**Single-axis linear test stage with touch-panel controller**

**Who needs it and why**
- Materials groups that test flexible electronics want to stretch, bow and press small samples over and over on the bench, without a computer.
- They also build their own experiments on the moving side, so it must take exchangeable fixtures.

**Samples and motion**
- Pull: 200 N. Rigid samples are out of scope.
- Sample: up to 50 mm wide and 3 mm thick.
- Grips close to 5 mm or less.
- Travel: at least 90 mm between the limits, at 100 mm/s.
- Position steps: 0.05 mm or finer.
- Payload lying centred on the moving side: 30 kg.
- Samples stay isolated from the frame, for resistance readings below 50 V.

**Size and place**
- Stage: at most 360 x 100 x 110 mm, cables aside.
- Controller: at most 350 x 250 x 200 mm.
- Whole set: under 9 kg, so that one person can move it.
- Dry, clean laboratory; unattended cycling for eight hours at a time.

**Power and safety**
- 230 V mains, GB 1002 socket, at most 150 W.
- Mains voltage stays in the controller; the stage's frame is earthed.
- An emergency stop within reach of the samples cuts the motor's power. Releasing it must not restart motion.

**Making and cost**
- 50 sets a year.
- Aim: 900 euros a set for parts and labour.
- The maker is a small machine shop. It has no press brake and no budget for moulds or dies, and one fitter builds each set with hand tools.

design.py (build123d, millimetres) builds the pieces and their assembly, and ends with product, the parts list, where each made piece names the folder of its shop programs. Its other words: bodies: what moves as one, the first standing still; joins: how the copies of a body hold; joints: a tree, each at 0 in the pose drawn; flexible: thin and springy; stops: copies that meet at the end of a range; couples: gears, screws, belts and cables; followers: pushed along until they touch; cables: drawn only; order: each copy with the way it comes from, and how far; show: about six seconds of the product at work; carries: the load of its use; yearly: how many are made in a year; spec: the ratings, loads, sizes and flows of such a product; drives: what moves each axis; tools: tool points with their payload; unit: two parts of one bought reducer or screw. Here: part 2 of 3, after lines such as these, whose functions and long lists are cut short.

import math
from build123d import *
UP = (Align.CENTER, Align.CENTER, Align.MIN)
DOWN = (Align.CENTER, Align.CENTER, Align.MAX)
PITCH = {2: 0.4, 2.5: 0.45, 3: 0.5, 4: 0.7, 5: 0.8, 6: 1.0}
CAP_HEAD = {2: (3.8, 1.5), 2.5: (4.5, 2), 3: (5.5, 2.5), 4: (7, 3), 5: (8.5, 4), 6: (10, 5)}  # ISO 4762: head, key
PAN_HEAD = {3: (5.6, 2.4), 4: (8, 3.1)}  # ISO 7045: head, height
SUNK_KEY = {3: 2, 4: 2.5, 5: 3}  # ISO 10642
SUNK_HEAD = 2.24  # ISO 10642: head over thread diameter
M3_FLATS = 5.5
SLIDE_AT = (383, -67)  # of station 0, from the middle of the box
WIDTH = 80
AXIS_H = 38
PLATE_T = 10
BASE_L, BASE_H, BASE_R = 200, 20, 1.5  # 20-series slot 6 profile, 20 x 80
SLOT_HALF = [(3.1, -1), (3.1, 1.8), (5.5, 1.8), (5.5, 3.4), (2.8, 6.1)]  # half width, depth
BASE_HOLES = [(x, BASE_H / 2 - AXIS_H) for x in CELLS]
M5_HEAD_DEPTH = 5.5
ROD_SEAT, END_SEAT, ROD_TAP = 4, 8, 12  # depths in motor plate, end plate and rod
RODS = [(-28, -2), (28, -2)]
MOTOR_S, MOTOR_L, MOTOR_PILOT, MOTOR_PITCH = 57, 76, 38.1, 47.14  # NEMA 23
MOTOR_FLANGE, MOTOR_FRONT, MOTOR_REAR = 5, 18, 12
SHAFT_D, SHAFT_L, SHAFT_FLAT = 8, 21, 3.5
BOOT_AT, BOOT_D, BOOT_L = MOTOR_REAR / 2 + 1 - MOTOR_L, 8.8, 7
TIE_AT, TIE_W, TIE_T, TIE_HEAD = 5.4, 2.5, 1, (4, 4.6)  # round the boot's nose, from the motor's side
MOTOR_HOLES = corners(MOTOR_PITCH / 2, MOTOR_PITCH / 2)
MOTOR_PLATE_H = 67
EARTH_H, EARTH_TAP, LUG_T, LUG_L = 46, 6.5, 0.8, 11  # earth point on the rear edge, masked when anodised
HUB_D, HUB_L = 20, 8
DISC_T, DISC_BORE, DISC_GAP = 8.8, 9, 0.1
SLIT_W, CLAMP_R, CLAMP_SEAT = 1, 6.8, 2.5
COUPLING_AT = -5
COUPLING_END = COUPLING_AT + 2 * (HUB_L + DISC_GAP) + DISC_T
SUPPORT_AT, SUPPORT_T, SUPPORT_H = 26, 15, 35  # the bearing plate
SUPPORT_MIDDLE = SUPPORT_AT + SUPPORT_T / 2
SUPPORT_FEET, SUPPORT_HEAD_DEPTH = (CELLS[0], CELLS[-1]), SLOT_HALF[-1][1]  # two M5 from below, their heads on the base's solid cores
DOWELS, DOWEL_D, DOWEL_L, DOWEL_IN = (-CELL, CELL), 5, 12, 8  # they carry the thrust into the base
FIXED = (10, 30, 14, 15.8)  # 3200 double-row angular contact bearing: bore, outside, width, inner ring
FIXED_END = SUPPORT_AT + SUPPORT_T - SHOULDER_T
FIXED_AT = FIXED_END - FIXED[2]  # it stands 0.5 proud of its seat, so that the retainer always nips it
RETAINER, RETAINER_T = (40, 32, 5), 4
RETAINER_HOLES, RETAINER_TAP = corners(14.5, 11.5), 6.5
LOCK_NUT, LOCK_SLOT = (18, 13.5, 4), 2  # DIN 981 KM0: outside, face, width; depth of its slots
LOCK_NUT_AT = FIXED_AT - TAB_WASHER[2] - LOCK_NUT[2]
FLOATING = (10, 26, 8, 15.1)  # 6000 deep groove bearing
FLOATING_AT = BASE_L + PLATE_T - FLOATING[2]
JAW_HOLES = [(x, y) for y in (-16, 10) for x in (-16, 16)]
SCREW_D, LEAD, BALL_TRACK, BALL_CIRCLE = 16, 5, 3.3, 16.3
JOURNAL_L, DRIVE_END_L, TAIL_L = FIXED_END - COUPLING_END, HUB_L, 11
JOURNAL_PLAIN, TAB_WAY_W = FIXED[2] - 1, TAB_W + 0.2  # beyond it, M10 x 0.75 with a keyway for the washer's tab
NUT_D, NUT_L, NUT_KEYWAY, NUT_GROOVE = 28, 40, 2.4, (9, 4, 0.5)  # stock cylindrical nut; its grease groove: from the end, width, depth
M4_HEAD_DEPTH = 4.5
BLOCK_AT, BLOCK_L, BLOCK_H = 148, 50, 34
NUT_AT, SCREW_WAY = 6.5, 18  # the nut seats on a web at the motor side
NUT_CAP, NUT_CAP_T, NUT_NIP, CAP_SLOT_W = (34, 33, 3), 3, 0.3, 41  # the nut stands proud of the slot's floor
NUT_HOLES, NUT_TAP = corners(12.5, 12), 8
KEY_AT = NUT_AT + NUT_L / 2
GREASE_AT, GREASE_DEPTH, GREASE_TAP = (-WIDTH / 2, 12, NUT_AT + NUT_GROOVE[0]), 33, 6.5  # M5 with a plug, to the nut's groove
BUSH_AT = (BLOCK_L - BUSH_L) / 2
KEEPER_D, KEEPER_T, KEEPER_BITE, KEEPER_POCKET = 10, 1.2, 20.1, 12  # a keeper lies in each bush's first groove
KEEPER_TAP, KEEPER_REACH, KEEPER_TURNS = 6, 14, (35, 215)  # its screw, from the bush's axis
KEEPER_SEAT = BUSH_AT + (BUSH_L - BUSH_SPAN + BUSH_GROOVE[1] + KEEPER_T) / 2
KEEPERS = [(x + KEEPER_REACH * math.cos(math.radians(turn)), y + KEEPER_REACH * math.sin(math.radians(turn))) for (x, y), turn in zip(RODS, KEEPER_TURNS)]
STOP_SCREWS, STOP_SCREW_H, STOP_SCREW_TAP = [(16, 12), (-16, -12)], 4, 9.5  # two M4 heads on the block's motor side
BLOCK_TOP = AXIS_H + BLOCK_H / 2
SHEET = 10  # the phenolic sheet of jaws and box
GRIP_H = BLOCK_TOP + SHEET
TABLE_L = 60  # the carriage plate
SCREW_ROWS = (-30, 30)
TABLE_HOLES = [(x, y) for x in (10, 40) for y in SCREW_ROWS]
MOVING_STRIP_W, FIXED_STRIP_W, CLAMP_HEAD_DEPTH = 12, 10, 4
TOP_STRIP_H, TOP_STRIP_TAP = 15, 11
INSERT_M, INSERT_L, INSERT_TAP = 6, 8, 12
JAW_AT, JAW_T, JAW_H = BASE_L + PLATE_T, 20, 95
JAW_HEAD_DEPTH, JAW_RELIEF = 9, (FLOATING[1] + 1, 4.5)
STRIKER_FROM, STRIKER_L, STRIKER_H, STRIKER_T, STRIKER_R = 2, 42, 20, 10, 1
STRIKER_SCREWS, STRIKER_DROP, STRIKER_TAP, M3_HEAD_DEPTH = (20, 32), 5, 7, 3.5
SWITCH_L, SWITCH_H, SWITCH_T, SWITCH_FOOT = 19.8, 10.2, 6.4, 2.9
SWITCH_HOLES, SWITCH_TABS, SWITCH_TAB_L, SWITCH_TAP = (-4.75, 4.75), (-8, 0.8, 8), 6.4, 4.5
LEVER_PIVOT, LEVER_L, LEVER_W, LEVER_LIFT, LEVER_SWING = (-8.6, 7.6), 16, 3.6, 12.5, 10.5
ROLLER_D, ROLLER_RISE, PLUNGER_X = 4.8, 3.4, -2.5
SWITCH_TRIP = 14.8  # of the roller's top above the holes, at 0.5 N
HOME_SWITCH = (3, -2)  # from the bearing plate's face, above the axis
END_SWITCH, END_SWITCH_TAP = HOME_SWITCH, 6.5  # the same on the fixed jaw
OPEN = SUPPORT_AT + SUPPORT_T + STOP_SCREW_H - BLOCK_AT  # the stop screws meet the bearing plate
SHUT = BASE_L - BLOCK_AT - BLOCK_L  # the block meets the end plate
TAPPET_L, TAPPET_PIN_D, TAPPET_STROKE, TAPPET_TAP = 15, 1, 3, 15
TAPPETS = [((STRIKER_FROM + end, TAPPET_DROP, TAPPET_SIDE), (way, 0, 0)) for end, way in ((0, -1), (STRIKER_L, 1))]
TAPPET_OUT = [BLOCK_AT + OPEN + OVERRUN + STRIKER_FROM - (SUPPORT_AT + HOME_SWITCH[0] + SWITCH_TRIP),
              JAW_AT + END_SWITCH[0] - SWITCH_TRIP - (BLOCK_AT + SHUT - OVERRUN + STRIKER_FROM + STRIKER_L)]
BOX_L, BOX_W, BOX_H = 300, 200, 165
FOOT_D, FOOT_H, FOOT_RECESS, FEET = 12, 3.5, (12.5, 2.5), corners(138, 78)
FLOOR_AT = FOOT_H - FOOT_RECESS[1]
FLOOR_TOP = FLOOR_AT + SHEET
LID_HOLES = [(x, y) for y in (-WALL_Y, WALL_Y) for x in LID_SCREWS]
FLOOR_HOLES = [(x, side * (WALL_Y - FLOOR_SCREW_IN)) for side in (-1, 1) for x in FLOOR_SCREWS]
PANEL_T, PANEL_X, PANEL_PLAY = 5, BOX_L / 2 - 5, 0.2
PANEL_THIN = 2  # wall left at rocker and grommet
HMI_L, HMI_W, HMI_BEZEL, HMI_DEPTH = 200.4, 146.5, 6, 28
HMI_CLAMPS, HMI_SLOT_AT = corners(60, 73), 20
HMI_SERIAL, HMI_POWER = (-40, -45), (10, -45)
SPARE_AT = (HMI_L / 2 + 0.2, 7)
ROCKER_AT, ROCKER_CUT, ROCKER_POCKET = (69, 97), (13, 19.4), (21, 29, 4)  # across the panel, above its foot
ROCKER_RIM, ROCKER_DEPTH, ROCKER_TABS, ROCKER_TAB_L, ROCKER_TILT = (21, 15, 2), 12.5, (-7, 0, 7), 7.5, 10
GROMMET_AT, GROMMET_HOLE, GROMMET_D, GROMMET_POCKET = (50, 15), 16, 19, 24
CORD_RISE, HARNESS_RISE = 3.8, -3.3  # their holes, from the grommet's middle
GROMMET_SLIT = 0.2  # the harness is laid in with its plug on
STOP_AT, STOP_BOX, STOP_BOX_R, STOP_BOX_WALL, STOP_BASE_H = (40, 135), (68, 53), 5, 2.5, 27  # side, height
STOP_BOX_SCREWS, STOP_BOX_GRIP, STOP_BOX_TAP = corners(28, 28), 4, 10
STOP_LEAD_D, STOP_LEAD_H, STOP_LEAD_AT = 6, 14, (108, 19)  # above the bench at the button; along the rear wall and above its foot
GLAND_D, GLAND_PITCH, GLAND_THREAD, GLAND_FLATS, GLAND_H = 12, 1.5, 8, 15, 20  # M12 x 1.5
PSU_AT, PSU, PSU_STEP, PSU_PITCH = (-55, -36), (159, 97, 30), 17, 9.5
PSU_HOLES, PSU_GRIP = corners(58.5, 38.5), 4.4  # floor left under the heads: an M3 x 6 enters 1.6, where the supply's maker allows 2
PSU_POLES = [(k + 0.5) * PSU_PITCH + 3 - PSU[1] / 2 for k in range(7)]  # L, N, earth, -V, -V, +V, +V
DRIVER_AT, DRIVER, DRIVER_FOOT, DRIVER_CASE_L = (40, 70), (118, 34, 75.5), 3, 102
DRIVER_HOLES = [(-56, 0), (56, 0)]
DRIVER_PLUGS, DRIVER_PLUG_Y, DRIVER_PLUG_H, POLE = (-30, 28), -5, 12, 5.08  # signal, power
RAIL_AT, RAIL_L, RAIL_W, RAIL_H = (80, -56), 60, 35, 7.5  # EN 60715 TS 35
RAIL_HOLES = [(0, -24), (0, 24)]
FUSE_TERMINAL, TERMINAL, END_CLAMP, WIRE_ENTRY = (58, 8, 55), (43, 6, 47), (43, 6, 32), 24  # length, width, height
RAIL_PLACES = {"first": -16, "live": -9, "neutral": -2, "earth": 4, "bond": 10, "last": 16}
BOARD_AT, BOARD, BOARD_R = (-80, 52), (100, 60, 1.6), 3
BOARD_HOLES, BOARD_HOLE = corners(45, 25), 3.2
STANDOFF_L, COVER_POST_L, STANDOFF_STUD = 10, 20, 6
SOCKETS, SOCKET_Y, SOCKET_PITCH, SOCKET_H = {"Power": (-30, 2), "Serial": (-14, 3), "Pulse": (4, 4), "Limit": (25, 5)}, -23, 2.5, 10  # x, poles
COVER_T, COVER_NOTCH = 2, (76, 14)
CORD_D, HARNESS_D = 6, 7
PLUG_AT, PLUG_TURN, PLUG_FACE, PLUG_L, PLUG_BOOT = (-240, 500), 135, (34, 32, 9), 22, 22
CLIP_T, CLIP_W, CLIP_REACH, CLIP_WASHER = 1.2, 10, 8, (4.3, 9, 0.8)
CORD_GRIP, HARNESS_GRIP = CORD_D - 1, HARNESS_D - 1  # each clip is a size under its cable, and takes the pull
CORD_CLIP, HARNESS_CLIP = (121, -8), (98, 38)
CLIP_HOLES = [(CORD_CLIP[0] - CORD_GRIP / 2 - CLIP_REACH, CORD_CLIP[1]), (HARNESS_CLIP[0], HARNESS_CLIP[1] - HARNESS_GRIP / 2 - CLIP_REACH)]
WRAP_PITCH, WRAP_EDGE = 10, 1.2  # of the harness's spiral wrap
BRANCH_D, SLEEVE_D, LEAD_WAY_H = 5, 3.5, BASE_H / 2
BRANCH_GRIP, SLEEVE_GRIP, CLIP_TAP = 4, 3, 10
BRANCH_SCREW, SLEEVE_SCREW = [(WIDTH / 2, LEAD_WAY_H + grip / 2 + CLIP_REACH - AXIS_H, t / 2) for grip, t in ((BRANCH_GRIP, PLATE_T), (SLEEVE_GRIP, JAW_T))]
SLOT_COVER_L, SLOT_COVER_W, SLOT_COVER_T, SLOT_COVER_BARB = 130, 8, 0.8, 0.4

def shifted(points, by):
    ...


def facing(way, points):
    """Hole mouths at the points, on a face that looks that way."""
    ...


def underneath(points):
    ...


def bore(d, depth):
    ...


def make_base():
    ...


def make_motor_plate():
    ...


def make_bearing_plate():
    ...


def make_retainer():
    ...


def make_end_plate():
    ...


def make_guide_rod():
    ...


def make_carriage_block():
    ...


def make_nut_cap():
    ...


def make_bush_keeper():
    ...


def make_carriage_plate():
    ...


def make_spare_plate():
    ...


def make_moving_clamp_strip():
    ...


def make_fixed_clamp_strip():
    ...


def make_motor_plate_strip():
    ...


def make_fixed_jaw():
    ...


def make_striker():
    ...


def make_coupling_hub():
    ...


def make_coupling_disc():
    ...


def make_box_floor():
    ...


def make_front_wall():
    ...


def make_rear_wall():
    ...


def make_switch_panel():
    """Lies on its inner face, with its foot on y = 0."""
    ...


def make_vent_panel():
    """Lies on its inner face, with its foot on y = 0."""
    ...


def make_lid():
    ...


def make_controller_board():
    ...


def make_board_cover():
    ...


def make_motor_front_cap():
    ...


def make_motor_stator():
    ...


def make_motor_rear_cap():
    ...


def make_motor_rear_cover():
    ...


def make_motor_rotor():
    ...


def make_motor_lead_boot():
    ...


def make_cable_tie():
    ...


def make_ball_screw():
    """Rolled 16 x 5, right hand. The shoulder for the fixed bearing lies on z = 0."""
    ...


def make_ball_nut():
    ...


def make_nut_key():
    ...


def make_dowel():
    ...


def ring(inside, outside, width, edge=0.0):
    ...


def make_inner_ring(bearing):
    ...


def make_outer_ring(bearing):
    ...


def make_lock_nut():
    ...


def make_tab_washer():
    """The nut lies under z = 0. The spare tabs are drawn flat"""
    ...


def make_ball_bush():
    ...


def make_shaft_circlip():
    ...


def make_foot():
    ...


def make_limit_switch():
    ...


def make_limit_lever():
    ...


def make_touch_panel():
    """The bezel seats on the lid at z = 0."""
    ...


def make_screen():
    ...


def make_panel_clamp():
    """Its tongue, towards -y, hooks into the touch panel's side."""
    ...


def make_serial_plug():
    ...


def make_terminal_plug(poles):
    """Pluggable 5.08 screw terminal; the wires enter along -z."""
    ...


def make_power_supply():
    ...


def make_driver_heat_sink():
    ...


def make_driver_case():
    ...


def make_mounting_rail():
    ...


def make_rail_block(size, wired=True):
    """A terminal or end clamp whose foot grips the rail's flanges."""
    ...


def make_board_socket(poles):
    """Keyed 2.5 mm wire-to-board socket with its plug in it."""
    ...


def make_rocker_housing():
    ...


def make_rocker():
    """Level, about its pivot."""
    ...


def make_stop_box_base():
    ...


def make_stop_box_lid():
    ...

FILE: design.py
def make_cable_gland():
    with BuildPart() as gland:
        Cylinder(GLAND_D / 2, GLAND_THREAD, align=DOWN)
        Cylinder(GLAND_FLATS / 2 - 0.5, GLAND_H, align=UP)
        fillet(gland.edges().sort_by(Axis.Z)[-1], 3)
        with BuildSketch(Plane.XY, Plane.XY.offset(8)):  # body and dome nut
            RegularPolygon(GLAND_FLATS / 2, 6, major_radius=False)
        extrude(amount=5)
        Hole(STOP_LEAD_D / 2)
    return gland.part


def make_stop_body():
    with BuildPart() as body:
        Cylinder(14.75, 11, align=UP)
        fillet(body.edges().group_by(Axis.Z)[-1], 1.2)
        Cylinder(11, 13, align=DOWN)
        with Locations((0, 0, 11)):
            bore(18.3, 6)
    return body.part


def make_stop_head():
    with BuildPart() as head:
        with Locations((0, 0, 20)):
            Cylinder(15, 19, align=UP)
        fillet(head.edges().group_by(Axis.Z)[-1], 9.5)
        with Locations((0, 0, 10.2)):
            Cylinder(9, 12, align=UP)
    return head.part


def make_stop_nut():
    with BuildPart() as nut:
        with Locations((0, 0, -STOP_BOX_WALL)):
            Cylinder(14.5, 6, align=DOWN)
            with PolarLocations(14.5, 12):
                bore(2.9, 6)
            bore(22, 6)
    return nut.part


def make_stop_contacts():
    with BuildPart() as contacts:
        with Locations((0, 0, -13)):
            Box(29.5, 29.5, 6, align=DOWN)
            fillet(contacts.edges().filter_by(Axis.Z), 2)
            Box(9.7, 38, 34, align=DOWN)
        with Locations((0, -19, -39), (0, 19, -39)):  # wire entries
            Box(4.5, 12, 4.5, mode=Mode.SUBTRACT)
    return contacts.part


def make_mains_plug():
    """The cord enters at z = 0."""
    face = PLUG_BOOT + PLUG_L
    with BuildPart() as plug:
        Cone(CORD_D / 2 + 1, CORD_D / 2 + 3, PLUG_BOOT, align=UP)
        with BuildSketch(Plane.XY.offset(PLUG_BOOT)):
            RectangleRounded(18, 18, 7)
        with BuildSketch(Plane.XY.offset(face - 8)):
            RectangleRounded(*PLUG_FACE)
        loft()
        extrude(plug.faces().sort_by(Axis.Z)[-1], amount=8)
        with BuildSketch(Plane.XY.offset(face)):  # GB 1002, 10 A: earth pin
            with Locations((0, 10.3)):
                Rectangle(1.5, 6.4)
        extrude(amount=21)
        with BuildSketch(Plane.XY.offset(face)):  # live and neutral
            with PolarLocations(7.9, 2, 210, 240):
                Rectangle(1.5, 6.4)
        extrude(amount=18)
    return plug.part


def make_grommet():
    with BuildPart() as grommet:
        with Locations((0, 0, 1), (0, 0, -PANEL_THIN - 1)):
            Cylinder(GROMMET_D / 2, 2)
        fillet(grommet.edges().filter_by(GeomType.CIRCLE), 0.8)
        Cylinder(GROMMET_HOLE / 2, PANEL_THIN, align=DOWN)
        for rise, d in ((CORD_RISE, CORD_D), (HARNESS_RISE, HARNESS_D)):
            with Locations((0, rise)):
                Hole(d / 2)
        with Locations((0, HARNESS_RISE - GROMMET_D / 2)):
            Box(GROMMET_SLIT, GROMMET_D, GROMMET_D, mode=Mode.SUBTRACT)
    return grommet.part


def make_earth_lug():
    with BuildPart() as lug:
        with BuildSketch():
            Circle(3)
            Rectangle(LUG_L, 3, align=(Align.MIN, Align.CENTER))
            Circle(1.6, mode=Mode.SUBTRACT)
        extrude(amount=LUG_T)
        with facing((1, 0, 0), [(LUG_L, 0, 2)]):  # crimp barrel
            Cylinder(1.7, 5, align=DOWN)
            bore(1.8, 4)
    return lug.part


def make_cable_clip(d):
    """Nylon P-clip; the cable runs along y, the screw is at +x."""
    with BuildPart() as clip:
        with BuildSketch(Plane.XZ):
            Rectangle(d / 2 + CLIP_REACH + CLIP_W / 2, 2 * CLIP_T, align=(Align.MIN, Align.MIN))
            with Locations((0, d / 2 + CLIP_T)):
                Circle(d / 2 + CLIP_T)
                Circle(d / 2, mode=Mode.SUBTRACT)
        extrude(amount=CLIP_W / 2, both=True)
        with underneath([(d / 2 + CLIP_REACH, 0)]):
            bore(4.4, 2 * CLIP_T)
    return clip.part


def make_slot_cover():
    """Lies on the profile's face at y = 0; its legs snap behind the slot's lips."""
    mouth, lip = SLOT_HALF[1]
    inside, tip = mouth - SLOT_COVER_T, -lip - 1.5
    with BuildPart() as cover:
        with BuildSketch():
            Polygon((inside, 0), (inside, tip), (mouth - 0.2, tip), (mouth + SLOT_COVER_BARB, -lip), (mouth, -lip), (mouth, 0), align=None)
            mirror(about=Plane.YZ)
            Rectangle(SLOT_COVER_W, SLOT_COVER_T, align=(Align.CENTER, Align.MIN))
        extrude(amount=SLOT_COVER_L / 2, both=True)
    return cover.part


# ---------------------------------------------------------------- bought: fasteners
def make_cap_screw(m, length):
    head, key = CAP_HEAD[m]
    with BuildPart() as screw:
        Cylinder(head / 2, m, align=UP)
        Cylinder(m / 2, length, align=DOWN)
        rims = screw.edges().filter_by(GeomType.CIRCLE).sort_by(Axis.Z)
        chamfer([rims[0], rims[-1]], 0.1 * m)
        with BuildSketch(Plane.XY.offset(m)):
            RegularPolygon(key / 2, 6, major_radius=False)
        extrude(amount=-0.55 * m, mode=Mode.SUBTRACT)
    return screw.part


def make_countersunk_screw(m, length):
    with BuildPart() as screw:
        Cone(m / 2, SUNK_HEAD * m / 2, (SUNK_HEAD - 1) * m / 2, align=DOWN)
        Cylinder(m / 2, length, align=DOWN)
        chamfer(screw.edges().filter_by(GeomType.CIRCLE).sort_by(Axis.Z)[0], 0.1 * m)
        with BuildSketch():
            RegularPolygon(SUNK_KEY[m] / 2, 6, major_radius=False)
        extrude(amount=-0.44 * m, mode=Mode.SUBTRACT)
    return screw.part


def make_pan_screw(m, length):
    head, height = PAN_HEAD[m]
    with BuildPart() as screw:
        Cylinder(head / 2, height, align=UP)
        fillet(screw.edges().sort_by(Axis.Z)[-1], height / 2)
        Cylinder(m / 2, length, align=DOWN)
        with BuildSketch(Plane.XY.offset(height)):
            Rectangle(m, m / 4)
            Rectangle(m / 4, m)
        extrude(amount=-0.6 * height, mode=Mode.SUBTRACT)
    return screw.part


def make_set_screw(m, length):
    with BuildPart() as screw:
        Cylinder(m / 2, length, align=DOWN)
        chamfer(screw.edges().sort_by(Axis.Z)[0], 0.12 * m)
        with BuildSketch():
            RegularPolygon(m / 4, 6, major_radius=False)
        extrude(amount=-0.65 * m, mode=Mode.SUBTRACT)
    return screw.part


def make_tappet_screw():
    """The spring plunger's threaded body; its nose lies on z = 0. Its spring isn't drawn"""
    with BuildPart() as screw:
        Cylinder(1.5, TAPPET_L, align=DOWN)
        chamfer(screw.edges().filter_by(GeomType.CIRCLE), 0.25)
        bore(TAPPET_PIN_D + 0.05, TAPPET_L - TAPPET_STROKE)
        Box(3, 0.5, 0.5, align=DOWN, mode=Mode.SUBTRACT)  # for its setting key
    return screw.part


def make_tappet_pin():
    with BuildPart() as pin:
        with Locations((0, 0, TAPPET_STROKE)):
            Cylinder(TAPPET_PIN_D / 2, TAPPET_L - TAPPET_STROKE, align=DOWN)
        fillet(pin.edges().sort_by(Axis.Z)[-1], 0.2)
    return pin.part


def make_tappet_nut():
    with BuildPart() as nut:
        with BuildSketch():
            RegularPolygon(M3_FLATS / 2, 6, major_radius=False)
            Circle(1.5, mode=Mode.SUBTRACT)
        extrude(amount=1.5)
    return nut.part


def make_standoff(length):
    with BuildPart() as standoff:
        with BuildSketch():
            RegularPolygon(M3_FLATS / 2, 6, major_radius=False)
        extrude(amount=length)
        Cylinder(1.5, STANDOFF_STUD, align=DOWN)
        with Locations((0, 0, length)):
            bore(3, STANDOFF_STUD)
    return standoff.part


def make_thread_insert():
    return ring(4, INSERT_M, INSERT_L, 0.3)


# ---------------------------------------------------------------- places
PX, NX, PY, NY, PZ, NZ = (1, 0, 0), (-1, 0, 0), (0, 1, 0), (0, -1, 0), (0, 0, 1), (0, 0, -1)


def place(point, z=PZ, x=None):
    return Plane(origin=point, x_dir=x or (PY if z in (PX, NX) else PX), z_dir=z).location


def slide(station, across=0.0, height=AXIS_H):
    return (SLIDE_AT[0] + station, SLIDE_AT[1] + across, height)


def on_axis(station, offset=(0, 0), z=PX, x=None):
    """A place at a station, offset across and up from the screw's axis."""
    return place(slide(station, offset[0], AXIS_H + offset[1]), z, x)


def on_floor(at, height=0.0, turn=0):
    return Location((*at, FLOOR_TOP + height), (0, 0, turn))


def spot(location, *point):
    return tuple((location * Pos(*point)).position)


MOTOR = on_axis(-PLATE_T)
EARTH_LUG = place(slide(-PLATE_T / 2, WIDTH / 2, EARTH_H), PY, NZ)
HUBS = [on_axis(COUPLING_AT), on_axis(COUPLING_END, z=NX, x=NZ)]
SWITCHES = [on_axis(SUPPORT_AT + HOME_SWITCH[0], (WIDTH / 2, HOME_SWITCH[1]), PY, PZ), on_axis(JAW_AT + END_SWITCH[0], (WIDTH / 2 + SWITCH_T, END_SWITCH[1]), NY, PZ)]
STRIKER = place(slide(BLOCK_AT, WIDTH / 2, BLOCK_TOP), PY)
TAPPET_NOSES = [STRIKER * place(*end) * Pos(Z=out - TAPPET_STROKE) for end, out in zip(TAPPETS, TAPPET_OUT)]
ROLLER_OUT = SWITCH_TRIP - ROLLER_D / 2 - LEVER_PIVOT[1]
LEVER_PRESSED = LEVER_LIFT - math.degrees(math.asin(ROLLER_OUT / math.hypot(LEVER_L, ROLLER_RISE)) - math.atan2(ROLLER_RISE, LEVER_L))
LEAD_CLIPS = [place(slide(station, WIDTH / 2, LEAD_WAY_H), PY, PZ) for station in (-PLATE_T / 2, JAW_AT + JAW_T / 2)]
CLIP_SEATS = [*[on_floor(at) for at in CLIP_HOLES], MOTOR * place(BRANCH_SCREW, PX), on_axis(JAW_AT) * place(SLEEVE_SCREW, PX)]
STRIP_STATIONS = (BLOCK_AT + TABLE_L - MOVING_STRIP_W / 2, JAW_AT + FIXED_STRIP_W / 2)
HMI = Location((0, 0, BOX_H))
HMI_PLUG = HMI * place((*HMI_POWER, -HMI_DEPTH), NZ)
ROCKER = place((PANEL_X, ROCKER_AT[0], FLOOR_TOP + ROCKER_AT[1]), PX, PZ)
MAINS_PLUG = Location((*PLUG_AT, PLUG_FACE[1] / 2), (0, 0, PLUG_TURN)) * place((0, 0, 0), PX)
STOP = Location((*STOP_AT, STOP_BOX[1]))
GLANDS = [place((STOP_LEAD_AT[0], BOX_W / 2, FLOOR_TOP + STOP_LEAD_AT[1]), PY), place((STOP_AT[0] - STOP_BOX[0] / 2, STOP_AT[1], STOP_LEAD_H), NX)]
DRIVER_SOCKETS = [on_floor(DRIVER_AT) * Pos(x, DRIVER_PLUG_Y, DRIVER[2]) for x in DRIVER_PLUGS]
BOARD_TOP = STANDOFF_L + BOARD[2]
BOARD_POSTS = shifted(BOARD_HOLES, BOARD_AT)
BOARD_SOCKETS = {name: on_floor(BOARD_AT, BOARD_TOP) * Pos(x, SOCKET_Y) for name, (x, _) in SOCKETS.items()}
ON_RAIL = {name: on_floor(RAIL_AT) * Pos(Y=y) for name, y in RAIL_PLACES.items()}

if __name__ == "__main__":
    rod, hub, bush, foot, insert = make_guide_rod(), make_coupling_hub(), make_ball_bush(), make_foot(), make_thread_insert()
    tappet, tappet_pin, tappet_nut, washer = make_tappet_screw(), make_tappet_pin(), make_tappet_nut(), ring(*CLIP_WASHER)
    keeper, dowel, gland, limit_switch, lever = make_bush_keeper(), make_dowel(), make_cable_gland(), make_limit_switch(), make_limit_lever()
    panel_clamp, driver_plug, end_clamp = make_panel_clamp(), make_terminal_plug(6), make_rail_block(END_CLAMP, wired=False)
    standoff, cover_post, set_screw = make_standoff(STANDOFF_L), make_standoff(COVER_POST_L), make_set_screw(3, 6)
    cap = {size: make_cap_screw(*size) for size in [(2, 10), (2, 12), (2.5, 8), (3, 6), (3, 12), (4, 8), (4, 12), (4, 14), (4, 20), (5, 12), (5, 16), (5, 20), (5, 22), (6, 25)]}
    sunk = {size: make_countersunk_screw(*size) for size in [(3, 10), (4, 20), (5, 16)]}
    pan = {size: make_pan_screw(*size) for size in [(3, 6), (3, 12), (4, 10), (4, 12), (4, 20)]}
    frame_ends = [(-PLATE_T, NX), (BASE_L + PLATE_T, PX)]
    assembly = Compound(children=[
        on_axis(0, (0, BASE_H / 2 - AXIS_H)) * make_base(),  # Base-1
        on_axis(-PLATE_T) * make_motor_plate(),  # Motor plate-1
        on_axis(SUPPORT_AT) * make_bearing_plate(),  # Bearing plate-1
        on_axis(BASE_L) * make_end_plate(),  # End plate-1
        *[on_axis(-ROD_SEAT, at) * rod for at in RODS],  # Guide rod
        *[on_axis(end, at, way) * Pos(Z=-M5_HEAD_DEPTH) * cap[5, 16] for end, way in frame_ends for at in BASE_HOLES],  # Base screw
        *[on_axis(-PLATE_T, at, NX) * sunk[5, 16] for at in RODS],  # Rod screw
        *[on_axis(JAW_AT, at) * cap[5, 12] for at in RODS],  # Far rod screw
        *[place(slide(SUPPORT_MIDDLE, y, SUPPORT_HEAD_DEPTH), NZ) * cap[5, 22] for y in SUPPORT_FEET],  # Bearing plate screw
        *[Location(slide(SUPPORT_MIDDLE, y, BASE_H + DOWEL_IN)) * dowel for y in DOWELS],  # Dowel
        EARTH_LUG * make_earth_lug(),  # Earth lug-1
        EARTH_LUG * Pos(Z=LUG_T) * pan[3, 6],  # Earth screw-1
        LEAD_CLIPS[0] * make_cable_clip(BRANCH_GRIP),  # Branch clip-1
        LEAD_CLIPS[1] * make_cable_clip(SLEEVE_GRIP),  # Sleeve clip-1
        place(slide(BASE_L / 2, WIDTH / 2, LEAD_WAY_H), PX, NZ) * make_slot_cover(),  # Slot cover-1

        MOTOR * make_motor_front_cap(),  # Motor front cap-1
        MOTOR * make_motor_stator(),  # Motor stator-1
        MOTOR * make_motor_rear_cap(),  # Motor rear cap-1
        MOTOR * make_motor_rear_cover(),  # Motor rear cover-1
        MOTOR * make_motor_lead_boot(),  # Motor lead boot-1
        MOTOR * place((MOTOR_S / 2 + TIE_AT, 0, BOOT_AT), PX, PZ) * make_cable_tie(),  # Cable tie-1
        MOTOR * make_motor_rotor(),  # Motor rotor-1
        *[on_axis(-PLATE_T - MOTOR_FLANGE, at, NX) * cap[4, 12] for at in MOTOR_HOLES],  # Motor screw
        *[at * hub for at in HUBS],  # Coupling hub
        on_axis(COUPLING_AT + HUB_L + DISC_GAP) * make_coupling_disc(),  # Coupling disc-1
        *[at * place((CLAMP_SEAT, CLAMP_R, HUB_L / 2), PX) * cap[2.5, 8] for at in HUBS],  # Hub clamp screw
        *[at * place((0, -SHAFT_FLAT - 6, HUB_L / 2), NY) * set_screw for at in HUBS],  # Hub set screw
        on_axis(FIXED_END) * make_ball_screw(),  # Ball screw-1
        on_axis(LOCK_NUT_AT) * make_lock_nut(),  # Lock nut-1
        on_axis(LOCK_NUT_AT + LOCK_NUT[2]) * make_tab_washer(),  # Tab washer-1
        on_axis(FIXED_AT) * make_inner_ring(FIXED),  # Fixed bearing inner ring-1
        on_axis(FIXED_AT) * make_outer_ring(FIXED),  # Fixed bearing outer ring-1
        on_axis(FIXED_AT, z=NX) * make_retainer(),  # Retainer-1
        *[on_axis(FIXED_AT - RETAINER_T, at, NX) * sunk[3, 10] for at in RETAINER_HOLES],  # Retainer screw
        on_axis(FLOATING_AT) * make_inner_ring(FLOATING),  # Floating bearing inner ring-1
        on_axis(FLOATING_AT) * make_outer_ring(FLOATING),  # Floating bearing outer ring-1
        on_axis(FLOATING_AT + FLOATING[2]) * make_shaft_circlip(),  # Shaft circlip-1

        on_axis(BLOCK_AT) * make_carriage_block(),  # Carriage block-1
        on_axis(BLOCK_AT + NUT_AT) * make_ball_nut(),  # Ball nut-1
        on_axis(BLOCK_AT + KEY_AT, (0, NUT_D / 2 - NUT_KEYWAY), PZ) * make_nut_key(),  # Nut key-1
        on_axis(BLOCK_AT + NUT_AT + NUT_L) * make_nut_cap(),  # Nut cap-1
        *[on_axis(BLOCK_AT + NUT_AT + NUT_L + NUT_CAP_T, at) * sunk[3, 10] for at in NUT_HOLES],  # Flange screw
        on_axis(BLOCK_AT) * place(GREASE_AT, NX) * make_set_screw(5, 5),  # Grease plug-1
        *[on_axis(BLOCK_AT + BUSH_AT, at) * bush for at in RODS],  # Ball bush
        *[on_axis(BLOCK_AT + KEEPER_SEAT - KEEPER_T, at) * Rot(Z=turn) * keeper for at, turn in zip(KEEPERS, KEEPER_TURNS)],  # Bush keeper
        *[on_axis(BLOCK_AT + KEEPER_SEAT - KEEPER_T, at, NX) * cap[3, 6] for at in KEEPERS],  # Bush screw
        *[on_axis(BLOCK_AT, at, NX) * cap[4, 8] for at in STOP_SCREWS],  # Stop screw
        Location(slide(BLOCK_AT, 0, BLOCK_TOP)) * make_carriage_plate(),  # Carriage plate-1
        *[Location(slide(BLOCK_AT + x, y, GRIP_H - M5_HEAD_DEPTH)) * cap[5, 12] for x, y in TABLE_HOLES],  # Carriage screw
        Location(slide(STRIP_STATIONS[0], 0, GRIP_H)) * make_moving_clamp_strip(),  # Moving clamp strip-1
        on_axis(JAW_AT) * make_fixed_jaw(),  # Fixed jaw-1
        *[on_axis(JAW_AT + JAW_T - JAW_HEAD_DEPTH, at) * cap[5, 20] for at in JAW_HOLES],  # Jaw screw
        Location(slide(STRIP_STATIONS[1], 0, GRIP_H)) * make_fixed_clamp_strip(),  # Fixed clamp strip-1
        *[Location(slide(x, y, GRIP_H - INSERT_L)) * insert for x in STRIP_STATIONS for y in SCREW_ROWS],  # Thread insert
        *[Location(slide(x, y, GRIP_H + SHEET - CLAMP_HEAD_DEPTH)) * cap[4, 14] for x in STRIP_STATIONS for y in SCREW_ROWS],  # Clamp screw
        Location(slide(-PLATE_T / 2, 0, MOTOR_PLATE_H)) * make_motor_plate_strip(),  # Motor plate strip-1
        *[Location(slide(-PLATE_T / 2, y, MOTOR_PLATE_H + TOP_STRIP_H - M4_HEAD_DEPTH)) * cap[4, 20] for y in SCREW_ROWS],  # Strip screw
        STRIKER * make_striker(),  # Striker-1
        *[at * tappet for at in TAPPET_NOSES],  # Tappet screw
        *[at * tappet_pin for at in TAPPET_NOSES],  # Tappet pin
        *[STRIKER * place(*end) * tappet_nut for end in TAPPETS],  # Tappet nut
        *[STRIKER * Pos(x, STRIKER_DROP, STRIKER_T - M3_HEAD_DEPTH) * cap[3, 12] for x in STRIKER_SCREWS],  # Striker screw
        *[at * limit_switch for at in SWITCHES],  # Limit switch
        SWITCHES[0] * lever,  # Limit lever-1
        SWITCHES[1] * Pos(*LEVER_PIVOT) * Rot(Z=-LEVER_PRESSED) * Pos(*LEVER_PIVOT).inverse() * lever,  # Limit lever-2
        *[SWITCHES[0] * Pos(x, 0, SWITCH_T) * cap[2, 10] for x in SWITCH_HOLES],  # Home switch screw
        *[SWITCHES[1] * place((x, 0, 0), NZ) * cap[2, 12] for x in SWITCH_HOLES],  # End switch screw

        Location((0, 0, FLOOR_AT)) * make_box_floor(),  # Box floor-1
        *[Location((x, y, FOOT_H)) * foot for x, y in FEET],  # Foot
        place((0, -BOX_W / 2, FLOOR_TOP), PY, NX) * make_front_wall(),  # Front wall-1
        place((0, BOX_W / 2, FLOOR_TOP), NY) * make_rear_wall(),  # Rear wall-1
        place((PANEL_X - PANEL_T, 0, FLOOR_TOP), PX) * make_switch_panel(),  # Switch panel-1
        place((PANEL_T - PANEL_X, 0, FLOOR_TOP), NX, NY) * make_vent_panel(),  # Vent panel-1
        Location((0, 0, BOX_H - SHEET)) * make_lid(),  # Lid-1
        *[place((x, y, FLOOR_AT), NZ) * sunk[4, 20] for x, y in FLOOR_HOLES],  # Floor screw
        *[Location((x, y, BOX_H)) * cap[6, 25] for x, y in LID_HOLES],  # Lid screw
        Location((*SPARE_AT, BOX_H)) * make_spare_plate(),  # Spare plate-1
        HMI * make_touch_panel(),  # Touch panel-1
        HMI * make_screen(),  # Screen-1
        HMI * Pos(*HMI_SERIAL, -HMI_DEPTH) * make_serial_plug(),  # Serial plug-1
        HMI_PLUG * make_terminal_plug(3),  # Panel power plug-1
        *[HMI * Location((x, y, -HMI_SLOT_AT), (0, 0, 180 * (y < 0))) * panel_clamp for x, y in HMI_CLAMPS],  # Panel clamp
        *[HMI * place((x, y, -SHEET - 20), NZ) * pan[4, 20] for x, y in HMI_CLAMPS],  # Panel clamp screw
        on_floor(PSU_AT) * make_power_supply(),  # Power supply-1
        *[place((x, y, FLOOR_TOP - PSU_GRIP), NZ) * cap[3, 6] for x, y in shifted(PSU_HOLES, PSU_AT)],  # Supply screw
        on_floor(DRIVER_AT) * make_driver_case(),  # Stepper driver-1
        on_floor(DRIVER_AT) * make_driver_heat_sink(),  # Driver heat sink-1
        *[at * driver_plug for at in DRIVER_SOCKETS],  # Driver plug
        *[on_floor(at, DRIVER_FOOT) * pan[4, 12] for at in shifted(DRIVER_HOLES, DRIVER_AT)],  # Driver screw
        on_floor(BOARD_AT, STANDOFF_L) * make_controller_board(),  # Controller board-1
        BOARD_SOCKETS["Power"] * make_board_socket(SOCKETS["Power"][1]),  # Power connector-1
        BOARD_SOCKETS["Serial"] * make_board_socket(SOCKETS["Serial"][1]),  # Serial connector-1
        BOARD_SOCKETS["Pulse"] * make_board_socket(SOCKETS["Pulse"][1]),  # Pulse connector-1
        BOARD_SOCKETS["Limit"] * make_board_socket(SOCKETS["Limit"][1]),  # Limit connector-1
        *[on_floor(at) * standoff for at in BOARD_POSTS],  # Board standoff
        *[on_floor(at, BOARD_TOP) * cover_post for at in BOARD_POSTS],  # Cover standoff
        on_floor(BOARD_AT, BOARD_TOP + COVER_POST_L) * make_board_cover(),  # Board cover-1
        *[on_floor(at, BOARD_TOP + COVER_POST_L + COVER_T) * pan[3, 6] for at in BOARD_POSTS],  # Cover screw
        on_floor(RAIL_AT) * make_mounting_rail(),  # Mounting rail-1
        *[on_floor(at, 1) * pan[4, 10] for at in shifted(RAIL_HOLES, RAIL_AT)],  # Rail screw
        ON_RAIL["live"] * make_rail_block(FUSE_TERMINAL),  # Fuse terminal-1
        ON_RAIL["neutral"] * make_rail_block(TERMINAL),  # Neutral terminal-1
        *[ON_RAIL[name] * make_rail_block(TERMINAL) for name in ("earth", "bond")],  # Earth terminal
        *[ON_RAIL[end] * end_clamp for end in ("first", "last")],  # End clamp
        ROCKER * make_rocker_housing(),  # Mains switch-1
        ROCKER * Location((0, 0, 1), (0, ROCKER_TILT, 0)) * make_rocker(),  # Rocker-1
        MAINS_PLUG * make_mains_plug(),  # Mains plug-1
        Location(STOP_AT) * make_stop_box_base(),  # Stop box base-1
        STOP * Rot(X=180) * make_stop_box_lid(),  # Stop box lid-1
        *[Location((x, y, STOP_BASE_H + STOP_BOX_GRIP)) * pan[3, 12] for x, y in shifted(STOP_BOX_SCREWS, STOP_AT)],  # Stop box screw
        *[at * gland for at in GLANDS],  # Cable gland
        STOP * make_stop_body(),  # Stop button body-1
        STOP * make_stop_head(),  # Stop button head-1
        STOP * make_stop_nut(),  # Stop button nut-1
        STOP * make_stop_contacts(),  # Stop button contacts-1
        place((PANEL_X, GROMMET_AT[0], FLOOR_TOP + GROMMET_AT[1]), PX) * make_grommet(),  # Grommet-1
        on_floor(CORD_CLIP, turn=180) * make_cable_clip(CORD_GRIP),  # Cord clip-1
        on_floor(HARNESS_CLIP, turn=-90) * make_cable_clip(HARNESS_GRIP),  # Harness clip-1
        *[at * Pos(Z=2 * CLIP_T) * washer for at in CLIP_SEATS],  # Clip washer
        *[at * Pos(Z=2 * CLIP_T + CLIP_WASHER[2]) * pan[4, 12] for at in CLIP_SEATS],  # Clip screw
    ])


# ---------------------------------------------------------------- wiring
def cable(d, colour, *route):
    """A cable along the legs between the route's points, rounded at each corner."""
    through = []
    for k, (a, b) in enumerate(zip(route, route[1:])):
        leg = Vector(b) - Vector(a)
        first, last = k == 0, k == len(route) - 2
        cut = min(5 * d, leg.length * (1 if first or last else 0.5))
        start, end = 0 if first else cut, leg.length if last else leg.length - cut
        for run in (start, end) if end - start > 0.5 else (end if last else start,):
            through.append(["frame", tuple(Vector(a) + leg.normalized() * run), tuple(leg.normalized())])
    return {"d": d, "finish": f"{colour} plastic", "through": through}


def lead(location, end, way, length):
    """A wire's end on its terminal, and the point to which it runs straight from there."""
    return [spot(location, *end), spot(location, *(Vector(end) + Vector(way) * length))]


def supply_lead(pole, length, side=0.0, rise=0):
    points = lead(on_floor(PSU_AT), (PSU[0] / 2 - 5, PSU_POLES[pole] + side, PSU[2] - 11.7), PX, length)
    return points + [(*points[-1][:2], rise)] * bool(rise)


def rail_lead(name, side, length):
    reach = (FUSE_TERMINAL if name == "live" else TERMINAL)[0] / 2 - 6
    return lead(ON_RAIL[name], (side * reach, 0, WIRE_ENTRY), (side, 0, 0), length)


def plug_lead(location, pole, poles, length, side=0.0):
    return lead(location, ((pole - (poles - 1) / 2) * POLE, side, DRIVER_PLUG_H - 5), PZ, length)


def board_lead(name, pole, length):
    return lead(BOARD_SOCKETS[name], ((pole - (SOCKETS[name][1] - 1) / 2) * SOCKET_PITCH, 0, SOCKET_H - 1), PZ, length)


def rocker_lead(tab, length):
    return lead(ROCKER, (ROCKER_TABS[tab], 0, -ROCKER_DEPTH - ROCKER_TAB_L), NZ, length)


def stop_lead(side):
    """Out of the contact block, and round it towards the gland."""
    return lead(STOP, (0, 13 * side, -39), (0, side, 0), 14) + [spot(STOP, -15, 27 * side, -39), spot(STOP, -15, 0, -39)]


def switch_lead(which, tab, length):
    return lead(SWITCHES[which], (SWITCH_TABS[tab], -SWITCH_FOOT - SWITCH_TAB_L, SWITCH_T / 2), NY, length)


def wire(d, colour, start, *rest):
    """From one lead, by way of any points, to another lead."""
    return cable(d, colour, *start, *rest[:-1], *rest[-1][::-1])

def limit_wire(which, tab, length, end):
    """Down from the switch's tab, and into the sheath that the clip beside it holds."""
    start = switch_lead(which, tab, length)
    return cable(1.2, "black" if tab else "red", *start, (start[1][0], *end[1:]), end)


def spiral_wrap(core, count):
    """The raised edge of the wrap, along a cable's first points."""
    _, points, ways = zip(*core["through"][:count])
    path = Spline(*points, tangents=ways)
    reach, steps, through = (core["d"] - WRAP_EDGE / 2) / 2, int(4 * path.length / WRAP_PITCH), []
    for k in range(1, steps):
        along = path % (k / steps)
        out = along.cross(Vector(PZ)).normalized().rotate(Axis((0, 0, 0), along), 90 * k)
        way = along * WRAP_PITCH + along.cross(out) * 2 * math.pi * reach
        through.append(["frame", tuple(path @ (k / steps) + out * reach), tuple(way.normalized())])
    return {"d": WRAP_EDGE, "finish": core["finish"], "through": through}


EXIT_Y, EXIT_Z = GROMMET_AT[0], FLOOR_TOP + GROMMET_AT[1]
CORD_Z, HARNESS_Z = FLOOR_TOP + CLIP_T + CORD_GRIP / 2, FLOOR_TOP + CLIP_T + HARNESS_GRIP / 2
CORD_END, HARNESS_END = (CORD_CLIP[0], -18, CORD_Z), (59, HARNESS_CLIP[1], 80)
CORD = cable(CORD_D, "black", *lead(MAINS_PLUG, (0, 0, 0), NZ, 12), (-206, 463, 3), (-164, 417, 3), (-115, 362, 3), (-69, 303, 3), (-24, 268, 3), (20, 244, 3),
             (63, 210, 3), (110, 176, 4), (150, 140, 10), (170, 110, 18),
             (169, EXIT_Y, EXIT_Z + CORD_RISE), (CORD_CLIP[0], EXIT_Y, EXIT_Z + CORD_RISE), (CORD_CLIP[0], 9, CORD_Z), CORD_END)
HARNESS = cable(HARNESS_D, "black", *lead(MOTOR, (MOTOR_S / 2 + BOOT_L, 0, BOOT_AT), PX, 11.5), (333, 5, 38), (356, 23, 38), (365, 46, 36), (361, 73, 34), (348, 101, 31),
                (320, 111, 27), (273, 115, 20), (238, 111, 15), (211, 87, 14), (182, EXIT_Y, EXIT_Z + HARNESS_RISE), (132, EXIT_Y, EXIT_Z + HARNESS_RISE),
                (114, HARNESS_CLIP[1], HARNESS_Z), (*HARNESS_END[:2], HARNESS_Z), HARNESS_END)
BRANCH_Y, SLEEVE_Y, IN_SLOT_Y = WIDTH / 2 + CLIP_T + BRANCH_GRIP / 2, WIDTH / 2 + CLIP_T + SLEEVE_GRIP / 2, WIDTH / 2 - 3.8
BRANCH_END, SLEEVE_END = slide(1, BRANCH_Y, LEAD_WAY_H), slide(JAW_AT + (JAW_T + CLIP_W) / 2, SLEEVE_Y, LEAD_WAY_H)
BRANCH = cable(BRANCH_D, "black", slide(BOOT_AT - PLATE_T, 39), slide(BOOT_AT - PLATE_T, 39, LEAD_WAY_H), slide(-40, 39, LEAD_WAY_H), slide(-20, BRANCH_Y, LEAD_WAY_H), BRANCH_END)
SLEEVE = cable(SLEEVE_D, "black", BRANCH_END, *[slide(station, across, LEAD_WAY_H) for station, across in ((8, BRANCH_Y), (28, IN_SLOT_Y), (172, IN_SLOT_Y), (190, SLEEVE_Y))], SLEEVE_END)
STOP_LEAD_ENDS = [spot(at, 0, 0, -GLAND_THREAD - 3) for at in GLANDS]
STOP_LEAD = cable(STOP_LEAD_D, "black", STOP_LEAD_ENDS[0], spot(GLANDS[0], 0, 0, GLAND_H), spot(GLANDS[0], 0, 0, 35), (STOP_LEAD_AT[0], 178, 8), (0, 178, 3), (-195, 178, 3),
                  (-195, STOP_AT[1], 3), (-70, STOP_AT[1], 3), spot(GLANDS[1], 0, 0, 35), spot(GLANDS[1], 0, 0, GLAND_H), STOP_LEAD_ENDS[1])


def cord_core(name, colour):
    end = rail_lead(name, 1, 0)[0]
    return cable(2, colour, CORD_END, (CORD_END[0], -24, CORD_Z), (CORD_END[0] + 3, -33, end[2] - 7), (CORD_END[0] + 3, *end[1:]), end)


def from_harness(rise):
    return [HARNESS_END, (*HARNESS_END[:2], HARNESS_END[2] + rise)]


def copies(name, count, first=1):
    return [f"{name}-{k}" for k in range(first, first + count)]


def put(names, way=None, travel=40):
    return {"put": [names] if isinstance(names, str) else names, **({"from": way, "travel": travel} if way else {})}


def made(folder, material, finish):
    return {"folder": folder, "material": material, "finish": finish}


def bought(name, material, finish, grams, *threads):
    return {"bought": name, "material": material, "finish": finish, "grams": grams, **({"threads": threads} if threads else {})}


def screw(name, finish="blackened steel"):
    return {"bought": name, "finish": finish}


def thread(male, d, z0, z1, at=(0, 0), pitch=None):
    return {"male": male, "d": d, "pitch": pitch or PITCH[d], "from": (*at, z0), "to": (*at, z1)}


PHENOLIC, ORANGE = "phenolic laminate", "#cf5a24 plastic"
ALUMINIUM, BLACK = "aluminium 6061-T6", "#1c2026 anodised aluminium"
STEPPER = "NEMA 23 stepper motor, 57 x 76, D shaft 8, 1.8 N m, 3 A"
BALL_SCREW = "ball screw 16 x 5, C7, ends machined to order, with stock cylindrical keyed nut 28 x 40, 7.6 kN"
ANGULAR = "double-row angular contact ball bearing 3200, 10 x 30 x 14, sealed, 4.3 kN static"
PLUNGER = "spring plunger M3 x 15, stroke 3, 0.8 to 2.9 N"
BUTTON_BOX = "yellow button box 68 x 68 x 53, one 22 mm hole, M12 entry"
MICROSWITCH = "KW12 roller lever microswitch, 0.5 N, 5 A 250 V, solder tabs"
TOUCH_PANEL = "7 inch touch panel display, 24 V 10 W, RS-232, with plugs"
STEPPER_DRIVER = "microstep driver module DM542, 20 to 50 V, 4.2 A, with terminal plugs"
ROCKER_SWITCH = "KCD1 snap-in rocker switch, lit red, 1-pole, 6 A, 230 V"
STOP_BUTTON = "LA38 latching emergency stop button for a 22 mm hole, 1 NC, 10 A"
MOTOR_PARTS = ["Motor front cap-1", "Motor stator-1", "Motor rear cap-1", "Motor rear cover-1", "Motor lead boot-1", "Motor rotor-1"]
RAIL_BLOCKS = ["End clamp-1", "Fuse terminal-1", "Neutral terminal-1", "Earth terminal-1", "Earth terminal-2", "End clamp-2"]
CONNECTORS = [f"{name} connector-1" for name in SOCKETS]
HOLDING_TORQUE, EFFICIENCY, PAYLOAD, SAMPLE_PULL = 1.8, 0.9, 30, 200  # N m, -, kg, N
STALL_THRUST = round(HOLDING_TORQUE * 1000 * 2 * math.pi * EFFICIENCY / LEAD, -2)

product = {
    "name": "Single-axis ball-screw stage with touch-panel controller",
    "yearly": 50,
    "pieces": {
        "Base": made("base", "aluminium 6063-T6", "#c8ced4 anodised aluminium"),
        "Motor plate": made("motor_plate", ALUMINIUM, BLACK),
        "Bearing plate": made("bearing_plate", ALUMINIUM, BLACK),
        "Retainer": made("retainer", "aluminium 7075-T6", BLACK),  # takes the thrust of a stall
        "Nut cap": made("nut_cap", "aluminium 7075-T6", BLACK),
        "Bush keeper": made("bush_keeper", "steel DC01", "blackened steel"),
        "End plate": made("end_plate", ALUMINIUM, BLACK),
        "Carriage block": made("carriage_block", ALUMINIUM, BLACK),
        "Guide rod": made("guide_rod", "hardened shaft steel", "ground steel"),
        "Coupling hub": made("coupling_hub", "aluminium 7075-T6", "#1478dc anodised aluminium"),
        "Coupling disc": made("coupling_disc", "acetal (POM)", "#1478dc plastic"),
        "Striker": made("striker", "acetal (POM)", "white plastic"),
        **{name: made(name.lower().replace(" ", "_"), PHENOLIC, ORANGE) for name in (
            "Carriage plate", "Moving clamp strip", "Fixed jaw", "Fixed clamp strip", "Motor plate strip", "Spare plate",
            "Box floor", "Front wall", "Rear wall", "Switch panel", "Vent panel", "Lid")},
        "Controller board": made("controller_board", "FR4", "green plastic"),
        "Board cover": made("board_cover", "acrylic", "clear"),

        "Motor front cap": bought(STEPPER, "die-cast aluminium", "black paint", 110),
        "Motor stator": bought(STEPPER, "laminated steel", "#23282c paint", 590),
        "Motor rear cap": bought(STEPPER, "die-cast aluminium", "black paint", 80),
        "Motor rear cover": bought(STEPPER, "pet", "#d8ccd4 plastic", 2),
        "Motor lead boot": bought(STEPPER, "pvc", "black plastic", 2),
        "Motor rotor": bought(STEPPER, "steel", "ground steel", 316),
        "Ball screw": bought(BALL_SCREW, "bearing steel", "bright steel", 230, thread(True, 10, -JOURNAL_L, -JOURNAL_PLAIN, pitch=0.75)),
        "Ball nut": bought(BALL_SCREW, "bearing steel", "grey steel", 115),
        "Nut key": bought("parallel key DIN6885 A 4 x 4 x 16, steel C45", "steel C45", "bright steel", 1.9),
        "Dowel": bought("hardened dowel pin 5 m6 x 12, steel, ISO 8734", "hardened steel, 60 HRC", "ground steel", 1.8),
        "Tab washer": bought("tab washer DIN 5406 MB0", "steel", "blackened steel", 1.3),
        "Lock nut": bought("bearing lock nut DIN 981 KM0, M10 x 0.75", "steel", "blackened steel", 4, thread(False, 10, 0, LOCK_NUT[2], pitch=0.75)),
        "Fixed bearing inner ring": bought(ANGULAR, "bearing steel", "ground steel", 13),
        "Fixed bearing outer ring": bought(ANGULAR, "bearing steel", "ground steel", 38),
        "Floating bearing inner ring": {"bought": "BEARING 6000"},
        "Floating bearing outer ring": {"bought": "BEARING 6000"},
        "Shaft circlip": {**bought("shaft circlip DIN 471 10 x 1, groove 9.6 x 1.1", "spring steel", "blackened spring steel", 0.4), "flexible": True},
        "Ball bush": bought("linear ball bush 12 x 21 x 57, long, 657 N", "bearing steel", "blackened steel", 80),
        "Tappet screw": bought(PLUNGER, "steel", "grey steel", 0.5, thread(True, 3, 0, -TAPPET_L)),
        "Tappet pin": bought(PLUNGER, "hardened steel", "bright steel", 0.1),
        "Limit switch": bought(MICROSWITCH, "pbt", "black plastic", 1.6),
        "Limit lever": bought(MICROSWITCH, "stainless steel 301", "stainless steel", 0.25),
        "Thread insert": bought("screw-in brass thread insert M4 in M6, 8 long", "brass", "brass", 1, thread(True, INSERT_M, 0, INSERT_L), thread(False, 4, 0, INSERT_L)),

        "Touch panel": bought(TOUCH_PANEL, "pc-abs", "#3a424e plastic", 400),
        "Screen": bought(TOUCH_PANEL, "glass", "#f6faff plastic", 110),
        "Serial plug": bought(TOUCH_PANEL, "abs", "grey plastic", 15),  # a D-sub 9 bought on its own, held by its two jack screws
        "Panel power plug": bought(TOUCH_PANEL, "pa66", "green plastic", 5),
        "Panel clamp": bought("touch panel mounting clamp M4", "steel", "zinc steel", 4, thread(False, 4, 0, 6)),
        # The supply comes with a clear flap over its terminals, which isn't drawn
        "Power supply": bought("enclosed power supply 24 V 150 W, 6.5 A, 159 x 97 x 30", "aluminium", "aluminium", 480, *[thread(False, 3, 0, 3, at) for at in PSU_HOLES]),
        "Stepper driver": bought(STEPPER_DRIVER, "steel", "black paint", 120),
        "Driver heat sink": bought(STEPPER_DRIVER, "aluminium", "dark grey paint", 130),
        "Driver plug": bought(STEPPER_DRIVER, "pa66", "green plastic", 10),
        # Only each socket is soldered; its plug pulls out, but is drawn in one piece with it
        **{f"{name} connector": bought(f"JST XH keyed connector, {poles} poles, socket and plug, 3 A", "pa66", "white plastic", 1) for name, (_, poles) in SOCKETS.items()},
        "Mounting rail": bought(f"mounting rail TS 35 x 7.5, {RAIL_L} long", "steel", "zinc steel", 21),
        "Fuse terminal": bought("clip-on rail fuse terminal, 250 V, with 5 x 20 fuse T3.15 A", "pa66", "dark grey plastic", 18),
        "Neutral terminal": bought("clip-on rail terminal block, 4 mm2, 500 V", "pa66", "blue plastic", 9),
        "Earth terminal": bought("clip-on rail earth terminal block, 4 mm2", "pa66", "#9ab82c plastic", 20),
        "End clamp": bought("clip-on rail end clamp", "pa66", "grey plastic", 7),
        "Mains plug": bought("GB 1002 three-pin mains plug, moulded on its cord, 10 A 250 V", "pvc", "black plastic", 28),
        "Mains switch": bought(ROCKER_SWITCH, "pa66", "black plastic", 3.2),
        "Rocker": bought(ROCKER_SWITCH, "pc", "red plastic", 1.1),
        "Stop button body": bought(STOP_BUTTON, "pa6", "yellow plastic", 14, thread(True, 22, -13, -0.5, pitch=1.5)),
        "Stop button head": bought(STOP_BUTTON, "pa6", "red plastic", 9),
        "Stop button nut": bought(STOP_BUTTON, "pa6", "grey plastic", 4, thread(False, 22, -STOP_BOX_WALL - 6, -STOP_BOX_WALL, pitch=1.5)),
        "Stop button contacts": bought(STOP_BUTTON, "pa6", "grey plastic", 17),
        "Stop box base": bought(BUTTON_BOX, "abs", "dark grey plastic", 36, *[thread(False, 3, STOP_BASE_H, STOP_BASE_H - STOP_BOX_TAP, at) for at in STOP_BOX_SCREWS],
                                {"male": False, "d": GLAND_D, "pitch": GLAND_PITCH, "from": (-STOP_BOX[0] / 2, 0, STOP_LEAD_H), "to": (GLAND_THREAD - STOP_BOX[0] / 2, 0, STOP_LEAD_H)}),
        "Stop box lid": bought(BUTTON_BOX, "abs", "yellow plastic", 31),
        "Cable gland": bought("cable gland M12 x 1.5, cable 3.5 to 7 mm, nylon", "pa6", "black plastic", 4, thread(True, GLAND_D, 0, -GLAND_THREAD, pitch=GLAND_PITCH)),
        "Grommet": bought("slit two-cable rubber grommet for a 16 mm hole, 2 mm panel", "rubber", "black rubber", 1.6),
        "Foot": {"bought": f"FOOT {FOOT_D}x{FOOT_H}", "finish": "black rubber"},
        "Earth lug": bought("crimp ring terminal M3, 0.75 mm2, bare, toothed", "copper", "tin", 0.5),
        **{f"{name} clip": bought(f"nylon P-clip {grip} mm, 10 wide, M4, black", "pa6", "black plastic", 0.7)
           for name, grip in (("Cord", CORD_GRIP), ("Harness", HARNESS_GRIP), ("Branch", BRANCH_GRIP), ("Sleeve", SLEEVE_GRIP))},
        "Slot cover": bought(f"snap-in cover strip for 20-series slot 6, {SLOT_COVER_L} long", "pp", "black plastic", 1.4),
        "Cable tie": bought("nylon cable tie, 2.5 wide, drawn tight and cut off", "pa66", "black plastic", 0.2),
        **{name: bought(f"brass hexagon standoff with stud, M3, {length} long", "brass", "brass", grams,
                        thread(True, 3, 0, -STANDOFF_STUD), thread(False, 3, length, length - STANDOFF_STUD))
           for name, length, grams in (("Board standoff", STANDOFF_L, 2.2), ("Cover standoff", COVER_POST_L, 4.5))},

        "Base screw": screw("ISO4762 M5x16"),
        "Rod screw": screw("ISO10642 M5x16"),
        "Far rod screw": screw("ISO4762 M5x12"),
        "Bearing plate screw": screw("ISO4762 M5x22"),
        "Motor screw": screw("ISO4762 M4x12", "stainless steel"),
        "Hub clamp screw": screw("ISO4762 M2.5x8"),
        "Hub set screw": screw("ISO4026 M3x6"),
        "Retainer screw": screw("ISO10642 M3x10"),
        "Flange screw": screw("ISO10642 M3x10"),
        "Grease plug": screw("ISO4026 M5x5"),
        "Bush screw": screw("ISO4762 M3x6"),
        "Carriage screw": screw("ISO4762 M5x12"),
        "Jaw screw": screw("ISO4762 M5x20"),
        "Clamp screw": screw("ISO4762 M4x14"),
        "Strip screw": screw("ISO4762 M4x20"),
        "Striker screw": screw("ISO4762 M3x12"),
        "Stop screw": screw("ISO4762 M4x8"),
        "Tappet nut": screw("ISO4035 M3", "stainless steel"),
        "Home switch screw": screw("ISO4762 M2x10"),
        "End switch screw": screw("ISO4762 M2x12"),
        "Floor screw": screw("ISO10642 M4x20"),
        "Lid screw": screw("ISO4762 M6x25"),
        "Supply screw": screw("ISO4762 M3x6"),
        "Stop box screw": screw("ISO7045 M3x12", "zinc steel"),
        "Panel clamp screw": screw("ISO7045 M4x20", "zinc steel"),
        "Driver screw": screw("ISO7045 M4x12", "zinc steel"),
        "Cover screw": screw("ISO7045 M3x6", "zinc steel"),
        "Earth screw": screw("ISO7045 M3x6", "zinc steel"),
        "Rail screw": screw("ISO7045 M4x10", "zinc steel"),
        "Clip washer": screw("ISO7089 M4", "zinc steel"),
        "Clip screw": screw("ISO7045 M4x12", "zinc steel"),
    },
    "bodies": {
        "frame": ["Base-1"],
        "carriage": ["Carriage block-1", "Ball nut-1", "Nut key-1", "Nut cap-1", "Grease plug-1", "Carriage plate-1", "Moving clamp strip-1", "Striker-1", *copies("Flange screw", 4),
                     *copies("Ball bush", 2), *copies("Bush keeper", 2), *copies("Bush screw", 2), *copies("Stop screw", 2), *copies("Carriage screw", 4),
                     *copies("Thread insert", 2), *copies("Clamp screw", 2), *copies("Striker screw", 2), *copies("Tappet screw", 2), *copies("Tappet nut", 2)],
        "screw": ["Ball screw-1", "Motor rotor-1", "Coupling disc-1", "Lock nut-1", "Tab washer-1", "Floating bearing inner ring-1", "Shaft circlip-1", *copies("Coupling hub", 2),
                  *copies("Hub clamp screw", 2), *copies("Hub set screw", 2), "Fixed bearing inner ring-1"],
        "home pin": ["Tappet pin-1"],
        "end pin": ["Tappet pin-2"],
        "home lever": ["Limit lever-1"],
        "end lever": ["Limit lever-2"],
        "rocker": ["Rocker-1"],
        "stop head": ["Stop button head-1"],
    },
    "joins": [
        ["Coupling hub-1", "Motor rotor-1", "clamp"],
        ["Coupling hub-2", "Ball screw-1", "clamp"],
        *[[name, "Bearing plate-1", "press"] for name in copies("Dowel", 2)],
        ["Slot cover-1", "Base-1", "snap"],
        ["Cable tie-1", "Motor lead boot-1", "tie"],
        *[[name, "Box floor-1", "glue"] for name in copies("Foot", 4)],
        ["Screen-1", "Touch panel-1", "glue"],  # comes fixed in the bought panel; only its lit area is drawn
        ["Spare plate-1", "Lid-1", "rests"],
        ["Mains switch-1", "Switch panel-1", "snap"],
        ["Grommet-1", "Switch panel-1", "snap"],
        *[[name, "Mounting rail-1", "clamp"] for name in RAIL_BLOCKS],  # their sprung feet clip on, and the screwed end clamps hold the row
        *[[name, "Controller board-1", "solder"] for name in CONNECTORS],
    ],
    "joints": [
        {"name": "X", "type": "slide", "on": "frame", "moves": "carriage", "at": slide(BLOCK_AT + BLOCK_L / 2), "axis": PX, "range": [OPEN, SHUT]},
        {"name": "screw", "type": "hinge", "on": "frame", "moves": "screw", "at": slide(SUPPORT_MIDDLE), "axis": PX},
        {"name": "home switch", "type": "hinge", "on": "frame", "moves": "home lever", "at": spot(SWITCHES[0], *LEVER_PIVOT, SWITCH_T / 2), "axis": NY, "range": [0, LEVER_SWING]},
        {"name": "end switch", "type": "hinge", "on": "frame", "moves": "end lever", "at": spot(SWITCHES[1], *LEVER_PIVOT, SWITCH_T / 2), "axis": PY,
         "range": [-LEVER_PRESSED, LEVER_SWING - LEVER_PRESSED]},
        {"name": "home tappet", "type": "slide", "on": "carriage", "moves": "home pin", "at": spot(TAPPET_NOSES[0], 0, 0, 0), "axis": PX, "range": [0, TAPPET_STROKE]},
        {"name": "end tappet", "type": "slide", "on": "carriage", "moves": "end pin", "at": spot(TAPPET_NOSES[1], 0, 0, 0), "axis": NX, "range": [0, TAPPET_STROKE]},
        {"name": "mains", "type": "hinge", "on": "frame", "moves": "rocker", "at": spot(ROCKER, 0, 0, 1), "axis": PY, "range": [0, 2 * ROCKER_TILT]},
        {"name": "stop", "type": "slide", "on": "frame", "moves": "stop head", "at": spot(STOP, 0, 0, 39), "axis": NZ, "range": [0, 5]},
    ],
    "stops": [{"joint": "X", "at": OPEN, "between": ["Stop screw-1", "Bearing plate-1"]}, {"joint": "X", "at": SHUT, "between": ["Carriage block-1", "End plate-1"]}],
    "couples": [{"follows": "screw", "drive": "X", "ratio": -360 / LEAD, "between": ["Ball screw-1", "Ball nut-1"], "unit": True}],
    "followers": [{"joint": "home switch", "between": ["Limit lever-1", "Tappet pin-1"], "toward": -1},
                  {"joint": "end switch", "between": ["Limit lever-2", "Tappet pin-2"], "toward": -1},
                  {"joint": "home tappet", "between": ["Tappet pin-1", "Limit lever-1"], "toward": -1},
                  {"joint": "end tappet", "between": ["Tappet pin-2", "Limit lever-2"], "toward": -1}],
    # On 24 V at 1200 rpm the stepper gives a quarter of its holding torque. It seeks the switches at a tenth of that speed.
    "drives": [{"joint": "X", "by": ["Motor stator-1", "Motor rotor-1"], "rated": round(STALL_THRUST / 4, -1), "peak": STALL_THRUST, "speed": 100, "brake": False}],
    "tools": [{"on": "Carriage plate-1", "at": slide(BLOCK_AT + BLOCK_L / 2, 0, GRIP_H), "payload_kg": PAYLOAD}],
    "carries": [{"on": ["Carriage plate-1"], "newtons": 10 * PAYLOAD}],
